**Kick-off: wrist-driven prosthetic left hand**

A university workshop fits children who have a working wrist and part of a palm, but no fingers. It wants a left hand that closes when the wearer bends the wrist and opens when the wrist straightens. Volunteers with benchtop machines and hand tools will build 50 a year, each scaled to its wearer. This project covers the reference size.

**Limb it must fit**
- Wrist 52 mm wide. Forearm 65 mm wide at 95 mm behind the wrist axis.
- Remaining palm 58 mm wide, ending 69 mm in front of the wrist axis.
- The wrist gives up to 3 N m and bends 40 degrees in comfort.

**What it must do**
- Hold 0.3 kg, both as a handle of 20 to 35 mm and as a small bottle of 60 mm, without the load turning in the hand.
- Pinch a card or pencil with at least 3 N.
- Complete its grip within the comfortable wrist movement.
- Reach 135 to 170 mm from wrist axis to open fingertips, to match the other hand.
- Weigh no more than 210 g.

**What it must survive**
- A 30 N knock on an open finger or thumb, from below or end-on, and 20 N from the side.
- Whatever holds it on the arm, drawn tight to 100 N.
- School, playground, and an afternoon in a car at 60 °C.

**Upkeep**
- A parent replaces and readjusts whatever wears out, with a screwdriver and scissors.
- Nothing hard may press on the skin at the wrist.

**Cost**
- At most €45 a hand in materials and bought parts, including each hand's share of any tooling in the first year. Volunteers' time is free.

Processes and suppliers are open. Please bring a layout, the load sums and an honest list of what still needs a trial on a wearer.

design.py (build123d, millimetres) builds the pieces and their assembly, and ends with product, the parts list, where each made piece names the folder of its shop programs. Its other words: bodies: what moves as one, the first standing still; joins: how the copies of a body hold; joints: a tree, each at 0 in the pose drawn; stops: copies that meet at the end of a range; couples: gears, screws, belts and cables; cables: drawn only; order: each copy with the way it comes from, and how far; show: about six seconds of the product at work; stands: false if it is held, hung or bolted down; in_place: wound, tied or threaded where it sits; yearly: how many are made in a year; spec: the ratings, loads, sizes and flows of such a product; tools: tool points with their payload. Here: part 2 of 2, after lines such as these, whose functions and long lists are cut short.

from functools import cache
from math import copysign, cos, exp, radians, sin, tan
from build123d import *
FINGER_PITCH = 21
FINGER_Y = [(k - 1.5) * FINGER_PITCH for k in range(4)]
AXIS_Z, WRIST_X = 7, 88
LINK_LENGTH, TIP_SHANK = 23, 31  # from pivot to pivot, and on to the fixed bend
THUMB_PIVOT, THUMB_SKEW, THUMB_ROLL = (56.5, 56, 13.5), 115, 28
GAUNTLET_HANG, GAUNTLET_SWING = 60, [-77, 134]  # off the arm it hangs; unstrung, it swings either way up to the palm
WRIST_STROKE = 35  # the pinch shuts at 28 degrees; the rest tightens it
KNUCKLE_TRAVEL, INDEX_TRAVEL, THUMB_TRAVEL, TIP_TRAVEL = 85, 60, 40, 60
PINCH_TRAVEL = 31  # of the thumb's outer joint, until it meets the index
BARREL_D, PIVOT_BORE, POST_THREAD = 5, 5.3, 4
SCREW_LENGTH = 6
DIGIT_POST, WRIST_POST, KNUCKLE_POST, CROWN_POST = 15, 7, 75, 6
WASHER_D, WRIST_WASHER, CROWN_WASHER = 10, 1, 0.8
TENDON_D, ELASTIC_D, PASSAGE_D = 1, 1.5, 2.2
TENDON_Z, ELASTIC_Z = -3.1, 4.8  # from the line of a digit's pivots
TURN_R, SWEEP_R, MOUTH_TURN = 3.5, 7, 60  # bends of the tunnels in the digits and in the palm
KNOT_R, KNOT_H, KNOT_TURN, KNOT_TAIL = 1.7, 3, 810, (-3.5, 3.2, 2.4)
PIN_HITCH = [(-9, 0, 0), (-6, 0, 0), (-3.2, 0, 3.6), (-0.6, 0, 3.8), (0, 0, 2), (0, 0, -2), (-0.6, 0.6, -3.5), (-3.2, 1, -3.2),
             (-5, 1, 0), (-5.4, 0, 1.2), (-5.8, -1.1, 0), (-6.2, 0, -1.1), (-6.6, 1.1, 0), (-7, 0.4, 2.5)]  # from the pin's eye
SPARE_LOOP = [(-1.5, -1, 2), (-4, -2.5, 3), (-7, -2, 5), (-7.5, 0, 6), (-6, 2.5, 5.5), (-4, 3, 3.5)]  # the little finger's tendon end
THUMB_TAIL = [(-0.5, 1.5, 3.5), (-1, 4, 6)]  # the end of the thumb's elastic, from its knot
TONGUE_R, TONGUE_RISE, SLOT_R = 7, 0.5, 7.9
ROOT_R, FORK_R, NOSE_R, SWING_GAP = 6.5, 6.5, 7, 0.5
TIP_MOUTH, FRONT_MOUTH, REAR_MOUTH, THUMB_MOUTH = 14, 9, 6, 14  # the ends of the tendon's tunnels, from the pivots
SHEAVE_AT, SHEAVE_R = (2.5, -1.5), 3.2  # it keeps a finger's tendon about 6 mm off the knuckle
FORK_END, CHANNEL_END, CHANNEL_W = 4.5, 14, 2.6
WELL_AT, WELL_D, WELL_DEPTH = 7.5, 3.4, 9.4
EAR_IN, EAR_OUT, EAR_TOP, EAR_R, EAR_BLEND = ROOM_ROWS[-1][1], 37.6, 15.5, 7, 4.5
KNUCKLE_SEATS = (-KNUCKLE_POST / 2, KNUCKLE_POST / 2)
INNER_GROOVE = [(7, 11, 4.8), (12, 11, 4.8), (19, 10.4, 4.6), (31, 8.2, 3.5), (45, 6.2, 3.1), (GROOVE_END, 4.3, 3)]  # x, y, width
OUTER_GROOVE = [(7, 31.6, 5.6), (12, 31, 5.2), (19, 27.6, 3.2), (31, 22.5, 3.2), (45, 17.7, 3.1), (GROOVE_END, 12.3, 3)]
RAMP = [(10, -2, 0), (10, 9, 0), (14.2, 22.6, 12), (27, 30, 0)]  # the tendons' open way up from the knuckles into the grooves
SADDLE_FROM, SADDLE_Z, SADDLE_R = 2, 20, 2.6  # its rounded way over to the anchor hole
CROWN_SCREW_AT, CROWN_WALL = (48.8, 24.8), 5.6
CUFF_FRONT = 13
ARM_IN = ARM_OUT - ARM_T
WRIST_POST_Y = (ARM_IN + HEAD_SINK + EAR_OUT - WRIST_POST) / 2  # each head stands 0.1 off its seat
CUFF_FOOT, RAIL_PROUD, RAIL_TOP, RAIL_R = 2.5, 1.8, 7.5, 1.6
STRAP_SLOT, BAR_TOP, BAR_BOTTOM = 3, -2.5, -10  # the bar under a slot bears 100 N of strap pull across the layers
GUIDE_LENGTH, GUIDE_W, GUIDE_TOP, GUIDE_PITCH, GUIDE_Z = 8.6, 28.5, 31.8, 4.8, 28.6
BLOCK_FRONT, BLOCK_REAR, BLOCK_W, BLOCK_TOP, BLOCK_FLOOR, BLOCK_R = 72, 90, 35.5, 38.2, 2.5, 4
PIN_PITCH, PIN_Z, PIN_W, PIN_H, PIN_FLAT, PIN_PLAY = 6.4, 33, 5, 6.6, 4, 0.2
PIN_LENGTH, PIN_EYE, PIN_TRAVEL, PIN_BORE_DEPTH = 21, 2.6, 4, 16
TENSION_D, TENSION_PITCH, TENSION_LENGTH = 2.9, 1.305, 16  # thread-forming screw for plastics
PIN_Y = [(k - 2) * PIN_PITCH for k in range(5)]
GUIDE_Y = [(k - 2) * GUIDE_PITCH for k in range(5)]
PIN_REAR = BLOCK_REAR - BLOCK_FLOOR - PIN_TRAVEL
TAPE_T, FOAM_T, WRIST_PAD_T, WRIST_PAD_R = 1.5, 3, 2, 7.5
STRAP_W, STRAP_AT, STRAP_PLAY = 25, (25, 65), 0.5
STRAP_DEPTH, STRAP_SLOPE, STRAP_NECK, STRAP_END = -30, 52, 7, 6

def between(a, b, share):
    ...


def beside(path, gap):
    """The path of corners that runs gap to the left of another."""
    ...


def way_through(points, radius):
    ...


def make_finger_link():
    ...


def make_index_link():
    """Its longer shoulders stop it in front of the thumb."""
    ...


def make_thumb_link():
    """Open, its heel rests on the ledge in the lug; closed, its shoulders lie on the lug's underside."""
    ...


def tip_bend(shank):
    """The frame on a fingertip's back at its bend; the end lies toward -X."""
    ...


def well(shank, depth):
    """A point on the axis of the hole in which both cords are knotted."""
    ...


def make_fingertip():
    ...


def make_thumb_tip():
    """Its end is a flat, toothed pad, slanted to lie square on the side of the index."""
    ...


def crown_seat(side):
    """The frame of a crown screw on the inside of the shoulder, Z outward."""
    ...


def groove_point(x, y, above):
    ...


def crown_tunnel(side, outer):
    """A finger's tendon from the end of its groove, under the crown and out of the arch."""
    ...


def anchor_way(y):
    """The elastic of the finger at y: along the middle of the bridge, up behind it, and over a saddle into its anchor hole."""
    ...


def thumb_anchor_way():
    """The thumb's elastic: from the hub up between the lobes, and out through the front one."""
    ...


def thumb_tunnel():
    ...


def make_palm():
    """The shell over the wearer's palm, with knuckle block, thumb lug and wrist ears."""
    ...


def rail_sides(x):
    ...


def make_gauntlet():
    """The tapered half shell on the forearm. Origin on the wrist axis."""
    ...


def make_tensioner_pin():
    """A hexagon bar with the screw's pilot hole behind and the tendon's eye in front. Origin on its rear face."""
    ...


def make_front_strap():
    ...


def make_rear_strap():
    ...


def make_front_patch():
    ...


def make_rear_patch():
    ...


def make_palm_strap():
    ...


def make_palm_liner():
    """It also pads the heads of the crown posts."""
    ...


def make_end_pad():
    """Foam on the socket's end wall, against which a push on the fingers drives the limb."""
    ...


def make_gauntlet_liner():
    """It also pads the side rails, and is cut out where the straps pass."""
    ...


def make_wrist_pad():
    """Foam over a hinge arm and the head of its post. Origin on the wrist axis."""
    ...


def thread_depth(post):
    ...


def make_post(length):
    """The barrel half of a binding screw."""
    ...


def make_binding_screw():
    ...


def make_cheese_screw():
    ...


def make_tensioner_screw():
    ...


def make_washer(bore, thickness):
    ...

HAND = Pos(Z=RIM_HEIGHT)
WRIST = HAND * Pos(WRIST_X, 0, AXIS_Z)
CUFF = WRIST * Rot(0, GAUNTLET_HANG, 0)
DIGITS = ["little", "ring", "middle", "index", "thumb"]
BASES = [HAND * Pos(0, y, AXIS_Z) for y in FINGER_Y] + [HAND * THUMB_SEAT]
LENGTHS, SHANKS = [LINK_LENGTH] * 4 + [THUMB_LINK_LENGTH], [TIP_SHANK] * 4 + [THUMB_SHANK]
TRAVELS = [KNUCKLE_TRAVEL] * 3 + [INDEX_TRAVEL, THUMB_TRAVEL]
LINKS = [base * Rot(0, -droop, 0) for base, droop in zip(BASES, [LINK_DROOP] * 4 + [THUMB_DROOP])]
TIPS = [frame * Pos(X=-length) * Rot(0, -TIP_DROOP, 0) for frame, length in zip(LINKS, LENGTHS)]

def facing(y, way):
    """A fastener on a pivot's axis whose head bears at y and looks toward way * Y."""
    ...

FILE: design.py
if __name__ == "__main__":
    finger_link, fingertip, pin = make_finger_link(), make_fingertip(), make_tensioner_pin()
    digit_post, wrist_post, crown_post = make_post(DIGIT_POST), make_post(WRIST_POST), make_post(CROWN_POST)
    binding_screw, cheese_screw, tensioner_screw = make_binding_screw(), make_cheese_screw(), make_tensioner_screw()
    wrist_washer, crown_washer = make_washer(PIVOT_BORE, WRIST_WASHER), make_washer(POST_THREAD + 0.3, CROWN_WASHER)
    wrist_pad, pivots = make_wrist_pad(), [*TIPS, BASES[4]]
    assembly = Compound(children=[
        HAND * make_palm(),  # Palm-1
        CUFF * make_gauntlet(),  # Gauntlet-1
        *[frame * finger_link for frame in LINKS[:3]],  # Finger link
        LINKS[3] * make_index_link(),  # Index link-1
        LINKS[4] * make_thumb_link(),  # Thumb link-1
        *[frame * fingertip for frame in TIPS[:4]],  # Fingertip
        TIPS[4] * make_thumb_tip(),  # Thumb tip-1
        *[frame * facing(DIGIT_POST / 2, 1) * digit_post for frame in pivots],  # Digit post
        *[frame * facing(-DIGIT_POST / 2, -1) * binding_screw for frame in pivots],  # Binding screw
        HAND * Pos(Z=AXIS_Z) * facing(KNUCKLE_SEATS[1], 1) * make_post(KNUCKLE_POST),  # Knuckle post-1
        HAND * Pos(Z=AXIS_Z) * facing(KNUCKLE_SEATS[0], -1) * cheese_screw,  # Cheese screw-1
        *[WRIST * facing(side * WRIST_POST_Y, -side) * wrist_post for side in (-1, 1)],  # Wrist post
        *[WRIST * facing(side * EAR_IN, -side) * wrist_washer for side in (-1, 1)],  # Wrist washer
        *[WRIST * facing(side * (WRIST_POST_Y + WRIST_POST), side) * binding_screw for side in (-1, 1)],  # Binding screw
        *[HAND * crown_seat(side) * Pos(Z=-TAPE_T) * Rot(180, 0, 0) * crown_post for side in (-1, 1)],  # Crown post
        *[HAND * crown_seat(side) * Pos(Z=CROWN_WALL) * crown_washer for side in (-1, 1)],  # Crown washer
        *[HAND * crown_seat(side) * Pos(Z=CROWN_WALL + CROWN_WASHER) * cheese_screw for side in (-1, 1)],  # Cheese screw
        *[CUFF * Pos(PIN_REAR, y, PIN_Z) * pin for y in PIN_Y],  # Tensioner pin
        *[CUFF * Pos(BLOCK_REAR, y, PIN_Z) * Rot(0, 90, 0) * tensioner_screw for y in PIN_Y],  # Tensioner screw
        HAND * make_palm_strap(),  # Palm strap-1
        HAND * make_palm_liner(),  # Palm liner-1
        HAND * make_end_pad(),  # End pad-1
        CUFF * make_front_strap(),  # Front strap-1
        CUFF * make_rear_strap(),  # Rear strap-1
        CUFF * make_front_patch(),  # Front patch-1
        CUFF * make_rear_patch(),  # Rear patch-1
        CUFF * make_gauntlet_liner(),  # Gauntlet liner-1
        *[CUFF * facing(side * ARM_IN, -side) * wrist_pad for side in (-1, 1)],  # Wrist pad
    ])

BLUE, YELLOW = "#17498c plastic", "#ffb612 plastic"


def made(name, material, finish):
    return {name: {"folder": name.lower().replace(" ", "_"), "material": material, "finish": finish}}


def m4(male, start, end):
    return [{"male": male, "d": POST_THREAD, "pitch": 0.7, "from": [0, 0, start], "to": [0, 0, end]}]


def bought_post(length):
    return {"bought": f"slotted binding post M4, barrel {BARREL_D} x {length}", "material": "aluminium 6061-T6", "finish": "aluminium",
            "threads": m4(False, -length, thread_depth(length) - length)}


def spot(frame, *point):
    return [round(v, 3) for v in (frame * Pos(*point or (0, 0, 0))).position]


def heading(frame, *way):
    return [round(v, 5) for v in ((frame * Pos(*way)).position - frame.position).normalized()]


LINK_COPIES = [f"Finger link-{n}" for n in range(1, 4)] + ["Index link-1", "Thumb link-1"]
TIP_COPIES = [f"Fingertip-{n}" for n in range(1, 5)] + ["Thumb tip-1"]


def hinge(name, on, moves, frame, ends, **more):
    return {"name": name, "type": "hinge", "on": on, "moves": moves, "at": spot(frame), "axis": heading(frame, 0, -1, 0), "range": ends, **more}


def tensioner_joints(k):
    """The screw turns in the block's floor and draws its pin back. It trims the tendon by 4 mm; the range runs on until the pin comes off."""
    name, at = DIGITS[k], spot(CUFF, BLOCK_REAR, PIN_Y[k], PIN_Z)
    engaged = TENSION_LENGTH - BLOCK_FLOOR - PIN_TRAVEL
    return [{"name": f"{name} tension", "type": "slide", "on": "gauntlet", "moves": f"{name} pin", "at": at, "axis": heading(CUFF, 1, 0, 0),
             "range": [-engaged, PIN_TRAVEL]},
            {"name": f"{name} screw", "type": "screw", "on": f"{name} pin", "moves": f"{name} screw", "at": at, "axis": heading(CUFF, -1, 0, 0),
             "pitch": TENSION_PITCH, "range": [int(360 * way / TENSION_PITCH) for way in (-engaged, PIN_TRAVEL)], "comes_out": True}]


def put(copies, frame, way, travel):
    return {"put": copies if isinstance(copies, list) else [copies], "from": heading(frame, *way), "travel": travel}


def digit_steps(k):
    return {"group": DIGITS[k], "steps": [
        {"put": [LINK_COPIES[k]]}, put(TIP_COPIES[k], TIPS[k], (-1, 0, 0), 20),
        put(f"Digit post-{k + 1}", TIPS[k], (0, 1, 0), 20), put(f"Binding screw-{k + 1}", TIPS[k], (0, -1, 0), 10)]}


def laid(body, frame, *points):
    """A stretch of cord along points on one body."""
    return [[body, spot(frame, *point)] for point in points]


def along(*points, step=2.5, radius=TURN_R):
    way = way_through(points, radius)
    count = max(round(way.length / step), 1)
    return [way @ (k / count) for k in range(count + 1)]


def knot(frame):
    """The turns of a stopper knot round a cord that comes out along the frame's Z."""
    angles = range(0, KNOT_TURN + 1, 45)
    turns = [Vector(KNOT_R, 0, between(KNOT_H, ELASTIC_D / 2, angle / KNOT_TURN)).rotate(Axis.Z, angle) for angle in angles]
    return [(frame * Pos(point)).position for point in ((0, 0, TENDON_D), (0, 0, KNOT_H), *turns, KNOT_TAIL)]


def tip_knot(k, turn):
    """Tendon and elastic leave the well side by side and share one knot."""
    return knot(tip_bend(SHANKS[k]) * Pos(X=-WELL_AT) * Rot(Z=turn))[::-1]


def tendon(k):
    """From the fingertip's knot, under both pivots, over the palm and the wrist to its tensioner pin."""
    name, length, bottom = DIGITS[k], LENGTHS[k], well(SHANKS[k], WELL_DEPTH - PASSAGE_D)
    through_link = along((FRONT_MOUTH + 1 - length, 0, TENDON_Z - 0.4), (-1 - (THUMB_MOUTH if name == "thumb" else REAR_MOUTH), 0, TENDON_Z - 0.4))
    if name == "thumb":
        mouth, *way = thumb_tunnel()
        over_palm = along(between(mouth, way[0], 0.6), *way, radius=SWEEP_R)
    else:
        y, side, outer = FINGER_Y[k], copysign(1, FINGER_Y[k]), abs(FINGER_Y[k]) > FINGER_PITCH
        rows = OUTER_GROOVE if outer else INNER_GROOVE
        through_link += [Vector(SHEAVE_AT[0], 0, SHEAVE_AT[1]) + Vector(0, 0, -SHEAVE_R - TENDON_D / 2).rotate(Axis.Y, -angle) for angle in (-10, 15, 40, 65)]
        ramp = [(x, at, z) for (x, z, _), at in zip(beside(RAMP, TENDON_D)[1:3], (y, side * between(rows[1][1], rows[2][1], 0.3)))]
        groove = [groove_point(x, side * at, PASSAGE_D / 2) for x, at, _ in rows[2:-1]]
        over_palm = [*along(*ramp, groove[0], radius=RAMP[2][2]), *groove[1:], *along(*crown_tunnel(side, outer), radius=SWEEP_R)]
    eye = Vector(PIN_REAR - PIN_LENGTH + PIN_EYE, PIN_Y[k], PIN_Z)
    hitch = [eye + Vector(x, y, z) for x, y, z in PIN_HITCH]
    spare = [(tip_bend(TIP_SHANK) * Pos(x - WELL_AT, y, z)).position for x, y, z in SPARE_LOOP if name == "little"]
    return {"d": TENDON_D, "finish": "white nylon", "through": [
        *laid(f"{name} tip", TIPS[k], *spare, *tip_knot(k, 0), *along(well(SHANKS[k], 0), bottom)[:-1], *along(bottom, (-TIP_MOUTH - 1, 0, TENDON_Z - 0.4))),
        *laid(f"{name} link", LINKS[k], *through_link),
        *laid("palm", HAND, *over_palm),
        *laid("gauntlet", CUFF, *along((CUFF_FRONT - 1, GUIDE_Y[k], GUIDE_Z), (CUFF_FRONT + GUIDE_LENGTH + 1, GUIDE_Y[k], GUIDE_Z))),
        *laid(f"{name} pin", CUFF, *hitch)]}


def elastic(k):
    """From the fingertip's knot over both pivots to its anchor hole in the palm."""
    name, length = DIGITS[k], LENGTHS[k]
    if name == "thumb":
        way = thumb_anchor_way()
        out = Pos(way[-1]) * Rot(Z=-THUMB_SKEW) * facing(0, -1)
        anchor = laid("palm", HAND, *along(*way), *knot(out)[:-1], *[(out * Pos(point)).position for point in THUMB_TAIL])
    else:
        way = anchor_way(FINGER_Y[k])
        anchor = laid("palm", HAND, *along(*way, step=ELASTIC_D, radius=SADDLE_R)[3:], *knot(Pos(way[-1]) * Pos(X=ELASTIC_D / 2) * Rot(X=180))[:-1])
    return {"d": ELASTIC_D, "finish": "white nylon", "through": [
        *laid(f"{name} tip", TIPS[k], *tip_knot(k, 100), *along(well(SHANKS[k], WELL_DEPTH / 3), (1 - CHANNEL_END, 0, ELASTIC_Z)), (-SLOT_R, 0, ELASTIC_Z + 0.7)),
        *laid(f"{name} link", LINKS[k], *along((-length - FORK_R, 0, ELASTIC_Z), (-1, 0, ELASTIC_Z))), *anchor]}


product = {
    "name": "Wrist-driven prosthetic hand",
    "yearly": 50,
    "pieces": {
        **made("Palm", "ABS", BLUE), **made("Fingertip", "ABS", BLUE), **made("Thumb tip", "ABS", BLUE),
        **made("Gauntlet", "ABS", YELLOW), **made("Finger link", "ABS", YELLOW), **made("Thumb link", "ABS", YELLOW),
        **made("Index link", "ABS", YELLOW), **made("Tensioner pin", "ABS", YELLOW), **made("End pad", "foam", "black foam"),
        **made("Palm strap", "fabric", "black fabric"), **made("Front strap", "fabric", "black fabric"), **made("Rear strap", "fabric", "black fabric"),
        **made("Front patch", "fabric", "black fabric"), **made("Rear patch", "fabric", "black fabric"),
        **made("Palm liner", "foam", "black foam"), **made("Gauntlet liner", "foam", "black foam"), **made("Wrist pad", "foam", "black foam"),
        "Digit post": bought_post(DIGIT_POST), "Knuckle post": bought_post(KNUCKLE_POST),
        "Wrist post": bought_post(WRIST_POST), "Crown post": bought_post(CROWN_POST),
        "Binding screw": {"bought": "slotted binding screw M4x6", "material": "aluminium 6061-T6", "finish": "aluminium", "threads": m4(True, 0, -SCREW_LENGTH)},
        "Cheese screw": {"bought": "cheese head screw ISO 7048 M4x6", "material": "stainless steel 304", "finish": "stainless steel", "threads": m4(True, 0, -SCREW_LENGTH)},
        "Tensioner screw": {"bought": "TAPPING 2.9x16"},
        "Wrist washer": {"bought": "NYLON M5"},
        "Crown washer": {"bought": "plain washer 4.3 x 10 x 0.8", "material": "stainless steel 304", "finish": "stainless steel"},
    },
    "bodies": {
        "wrist pivots": ["Wrist post-1", "Wrist post-2", "Binding screw-7", "Binding screw-8", "Wrist washer-1", "Wrist washer-2"],
        "gauntlet": ["Gauntlet-1", "Gauntlet liner-1", "Wrist pad-1", "Wrist pad-2", "Front strap-1", "Rear strap-1", "Front patch-1", "Rear patch-1"],
        **{f"{name} {part}": [f"Tensioner {part}-{k + 1}"] for k, name in enumerate(DIGITS) for part in ("pin", "screw")},
        "palm": ["Palm-1", "Palm strap-1", "Palm liner-1", "Knuckle post-1", "Digit post-6", "Binding screw-6", "Cheese screw-1", "Cheese screw-2", "Cheese screw-3",
                 "Crown post-1", "Crown post-2", "Crown washer-1", "Crown washer-2", "End pad-1"],
        **{f"{name} link": [copy] for name, copy in zip(DIGITS, LINK_COPIES)},
        **{f"{name} tip": [TIP_COPIES[k], f"Digit post-{k + 1}", f"Binding screw-{k + 1}"] for k, name in enumerate(DIGITS)},
    },
    "joins": [
        ["Gauntlet liner-1", "Gauntlet-1", "glue"], ["Palm liner-1", "Palm strap-1", "glue"], ["End pad-1", "Palm-1", "glue"],
        ["Wrist pad-1", "Gauntlet-1", "glue"], ["Wrist pad-2", "Gauntlet-1", "glue"],
        # Only the patches of loops are really sewn. On its patch each forearm strap hooks into an eye round one bar, entered here like a
        # sewn one; folded end and free end each hook on over 25 x 40 mm or more
        ["Front patch-1", "Front strap-1", "sew"], ["Rear patch-1", "Rear strap-1", "sew"],
        ["Front strap-1", "Gauntlet-1", "sew"], ["Rear strap-1", "Gauntlet-1", "sew"],
        # The pivots' threads take a locking compound that is safe for ABS and yields to a screwdriver
        *[[f"Binding screw-{n}", f"Digit post-{n}", "glue"] for n in range(1, 7)],
        *[[f"Binding screw-{n + 6}", f"Wrist post-{n}", "glue"] for n in (1, 2)],
        ["Cheese screw-1", "Knuckle post-1", "glue"],
    ],
    # The wrist is one axis, whose posts are free in both the palm's ears and the gauntlet's arms. While the gauntlet hangs, the
    # tendons are let out by 28 mm; at the fitting they are tied to length with the gauntlet in line. The idle swing up to that
    # line and the working stroke from it stand as two hinges on that axis
    "joints": [
        hinge("gauntlet swing", "wrist pivots", "gauntlet", WRIST, GAUNTLET_SWING, holds_by="hand"),
        hinge("wrist", "wrist pivots", "palm", WRIST, [0, WRIST_STROKE], holds_by="hand", after={"gauntlet swing": GAUNTLET_HANG}),
        *[hinge(f"{name} base", "palm", f"{name} link", frame, [0, travel]) for name, frame, travel in zip(DIGITS, LINKS, TRAVELS)],
        *[hinge(f"{name} outer", f"{name} link", f"{name} tip", frame, [0, TIP_TRAVEL]) for name, frame in zip(DIGITS, TIPS)],
        *[joint for k in range(5) for joint in tensioner_joints(k)],
    ],
    "stops": [
        *[{"joint": f"{name} base", "at": at, "between": [copy, "Palm-1"]} for name, copy, travel in zip(DIGITS, LINK_COPIES, TRAVELS) for at in (0, travel)],
        *[{"joint": f"{name} outer", "at": at, "between": [TIP_COPIES[k], LINK_COPIES[k]]} for k, name in enumerate(DIGITS) for at in (0, TIP_TRAVEL)],
    ],
    # 28 degrees of wrist draw 14.4 mm of a finger's tendon and 13.1 of the thumb's: the index reaches its stops (14.5), and the thumb lies
    # on it (11.9, and 0.6 for the joints' play). The other fingers are still free, so the wrist now stretches only these two lines, and at
    # 35 degrees (17.6 mm) they have closed to 3 to 6 mm from the strap (17.1). All four bear on a rod of 19 mm or more before any stop.
    "couples": [{"follows": f"{name} {joint}", "drive": "wrist", "ratio": travel / WRIST_STROKE, "cable": True}
                for name, base in zip(DIGITS, TRAVELS) for joint, travel in (("base", base), ("outer", PINCH_TRAVEL if name == "thumb" else TIP_TRAVEL))]
    + [{"follows": f"{name} tension", "drive": f"{name} screw", "ratio": TENSION_PITCH / 360, "between": [f"Tensioner pin-{k + 1}", f"Tensioner screw-{k + 1}"]}
       for k, name in enumerate(DIGITS)],
    # The wearer's wrist is the only power: there is no motor, supply, sensor or wire. 3 N m there give a pinch of 4 to 5 N, and 3.5 N from each
    # finger on a 22 mm bar. At friction 0.3, 0.3 kg lies square in the hand up to 40 mm across; a bottle of 50 to 66 mm turns about
    # 30 degrees, until it wedges between index and thumb.
    # Tendons are 400 N nylon braid that gives 1 mm for 10 N; elastics are rubber in a nylon sheath, tied at 2 N, over twice what a digit's weight asks.
    "cables": [cord(k) for cord in (tendon, elastic) for k in range(5)],
    "order": [
        {"put": ["Palm-1"]},
        put("End pad-1", HAND, (1, 0, -1), 35),
        {"put": ["Palm strap-1"], "in_place": "threaded"},
        *[step for n, side in ((1, -1), (2, 1)) for step in (
            put(f"Crown post-{n}", crown_seat(side), (0, 0, -1), 10), put(f"Crown washer-{n}", crown_seat(side), (0, 0, 1), 10),
            put(f"Cheese screw-{n + 1}", crown_seat(side), (0, 0, 1), 10))],
        {"put": ["Palm liner-1"], "path": [[0, 0, -6], [80, 0, 0]]},
        *[digit_steps(k) for k in range(5)],
        *[put(f"@{name}", HAND, (-1, 0, 0), 20) for name in DIGITS[:4]],
        put("Knuckle post-1", HAND, (0, 1, 0), KNUCKLE_POST + 5), put("Cheese screw-1", HAND, (0, -1, 0), 12),
        put("@thumb", BASES[4], (-2, 0, 1), 25),
        put("Digit post-6", BASES[4], (0, 1, 0), 20), put("Binding screw-6", BASES[4], (0, -1, 0), 10),
        {"group": "gauntlet", "steps": [
            {"put": ["Gauntlet-1"]},
            put([f"Tensioner pin-{n}" for n in range(1, 6)], CUFF, (-1, 0, 0), 15),
            put([f"Tensioner screw-{n}" for n in range(1, 6)], CUFF, (1, 0, 0), 20),
            put("Gauntlet liner-1", CUFF, (0, 0, -1), 40),
            # The patches come in on their straps, sewn on beforehand
            {"put": ["Front strap-1", "Rear strap-1"], "in_place": "threaded"},
            {"put": ["Front patch-1", "Rear patch-1"], "in_place": "threaded"}]},
        put("@gauntlet", CUFF, (1, 0, 0), 30),
        put(["Wrist washer-1", "Wrist washer-2"], CUFF, (0, 0, 1), 20),
        *[step for n, side in ((1, -1), (2, 1)) for step in (
            put(f"Wrist post-{n}", WRIST, (0, -side, 0), 14), put(f"Binding screw-{n + 6}", WRIST, (0, side, 0), 10),
            put(f"Wrist pad-{n}", WRIST, (0, -side, 0), 10))],
    ],
    "show": [{"move": {"gauntlet swing": GAUNTLET_HANG}, "seconds": 1},
             *[{"move": {"wrist": angle}, "seconds": 1.2} for angle in (WRIST_STROKE, 0) * 2]],
    "stands": False,  # it is worn
    "tools": [{"on": "Palm-1", "at": spot(HAND, 20, 0, -25), "payload_kg": 0.3}],
    "spec": {"grams": 186,
             "work": [{"drive": "wrist", "by": "hand", "out": "index outer", "travel": TIP_TRAVEL, "newtons": 40}],  # N mm, on a hinge
             # Knocks on an open finger and thumb, the wrist's whole pull on one tendon, and each strap drawn tight
             "loads": [*[{"on": TIP_COPIES[k], "newtons": newtons, "way": heading(TIPS[k], *way), "at": spot(TIPS[k], *well(SHANKS[k], WELL_DEPTH))}
                         for k, newtons, way in ((3, 30, (0, 0, 1)), (4, 30, (0, 0, 1)), (0, 20, (0, -1, 0)))],
                       {"on": "Tensioner pin-3", "newtons": 100, "way": heading(CUFF, -1, 0, 0)},
                       *[{"on": "Gauntlet-1", "newtons": 100, "way": heading(CUFF * Rot(X=STRAP_SLOPE), 0, -1, 0),
                          "at": spot(CUFF, at + STRAP_W / 2, rail_sides(at + STRAP_W / 2)[0] + RAIL_R, BAR_BOTTOM)} for at in STRAP_AT]]},
}
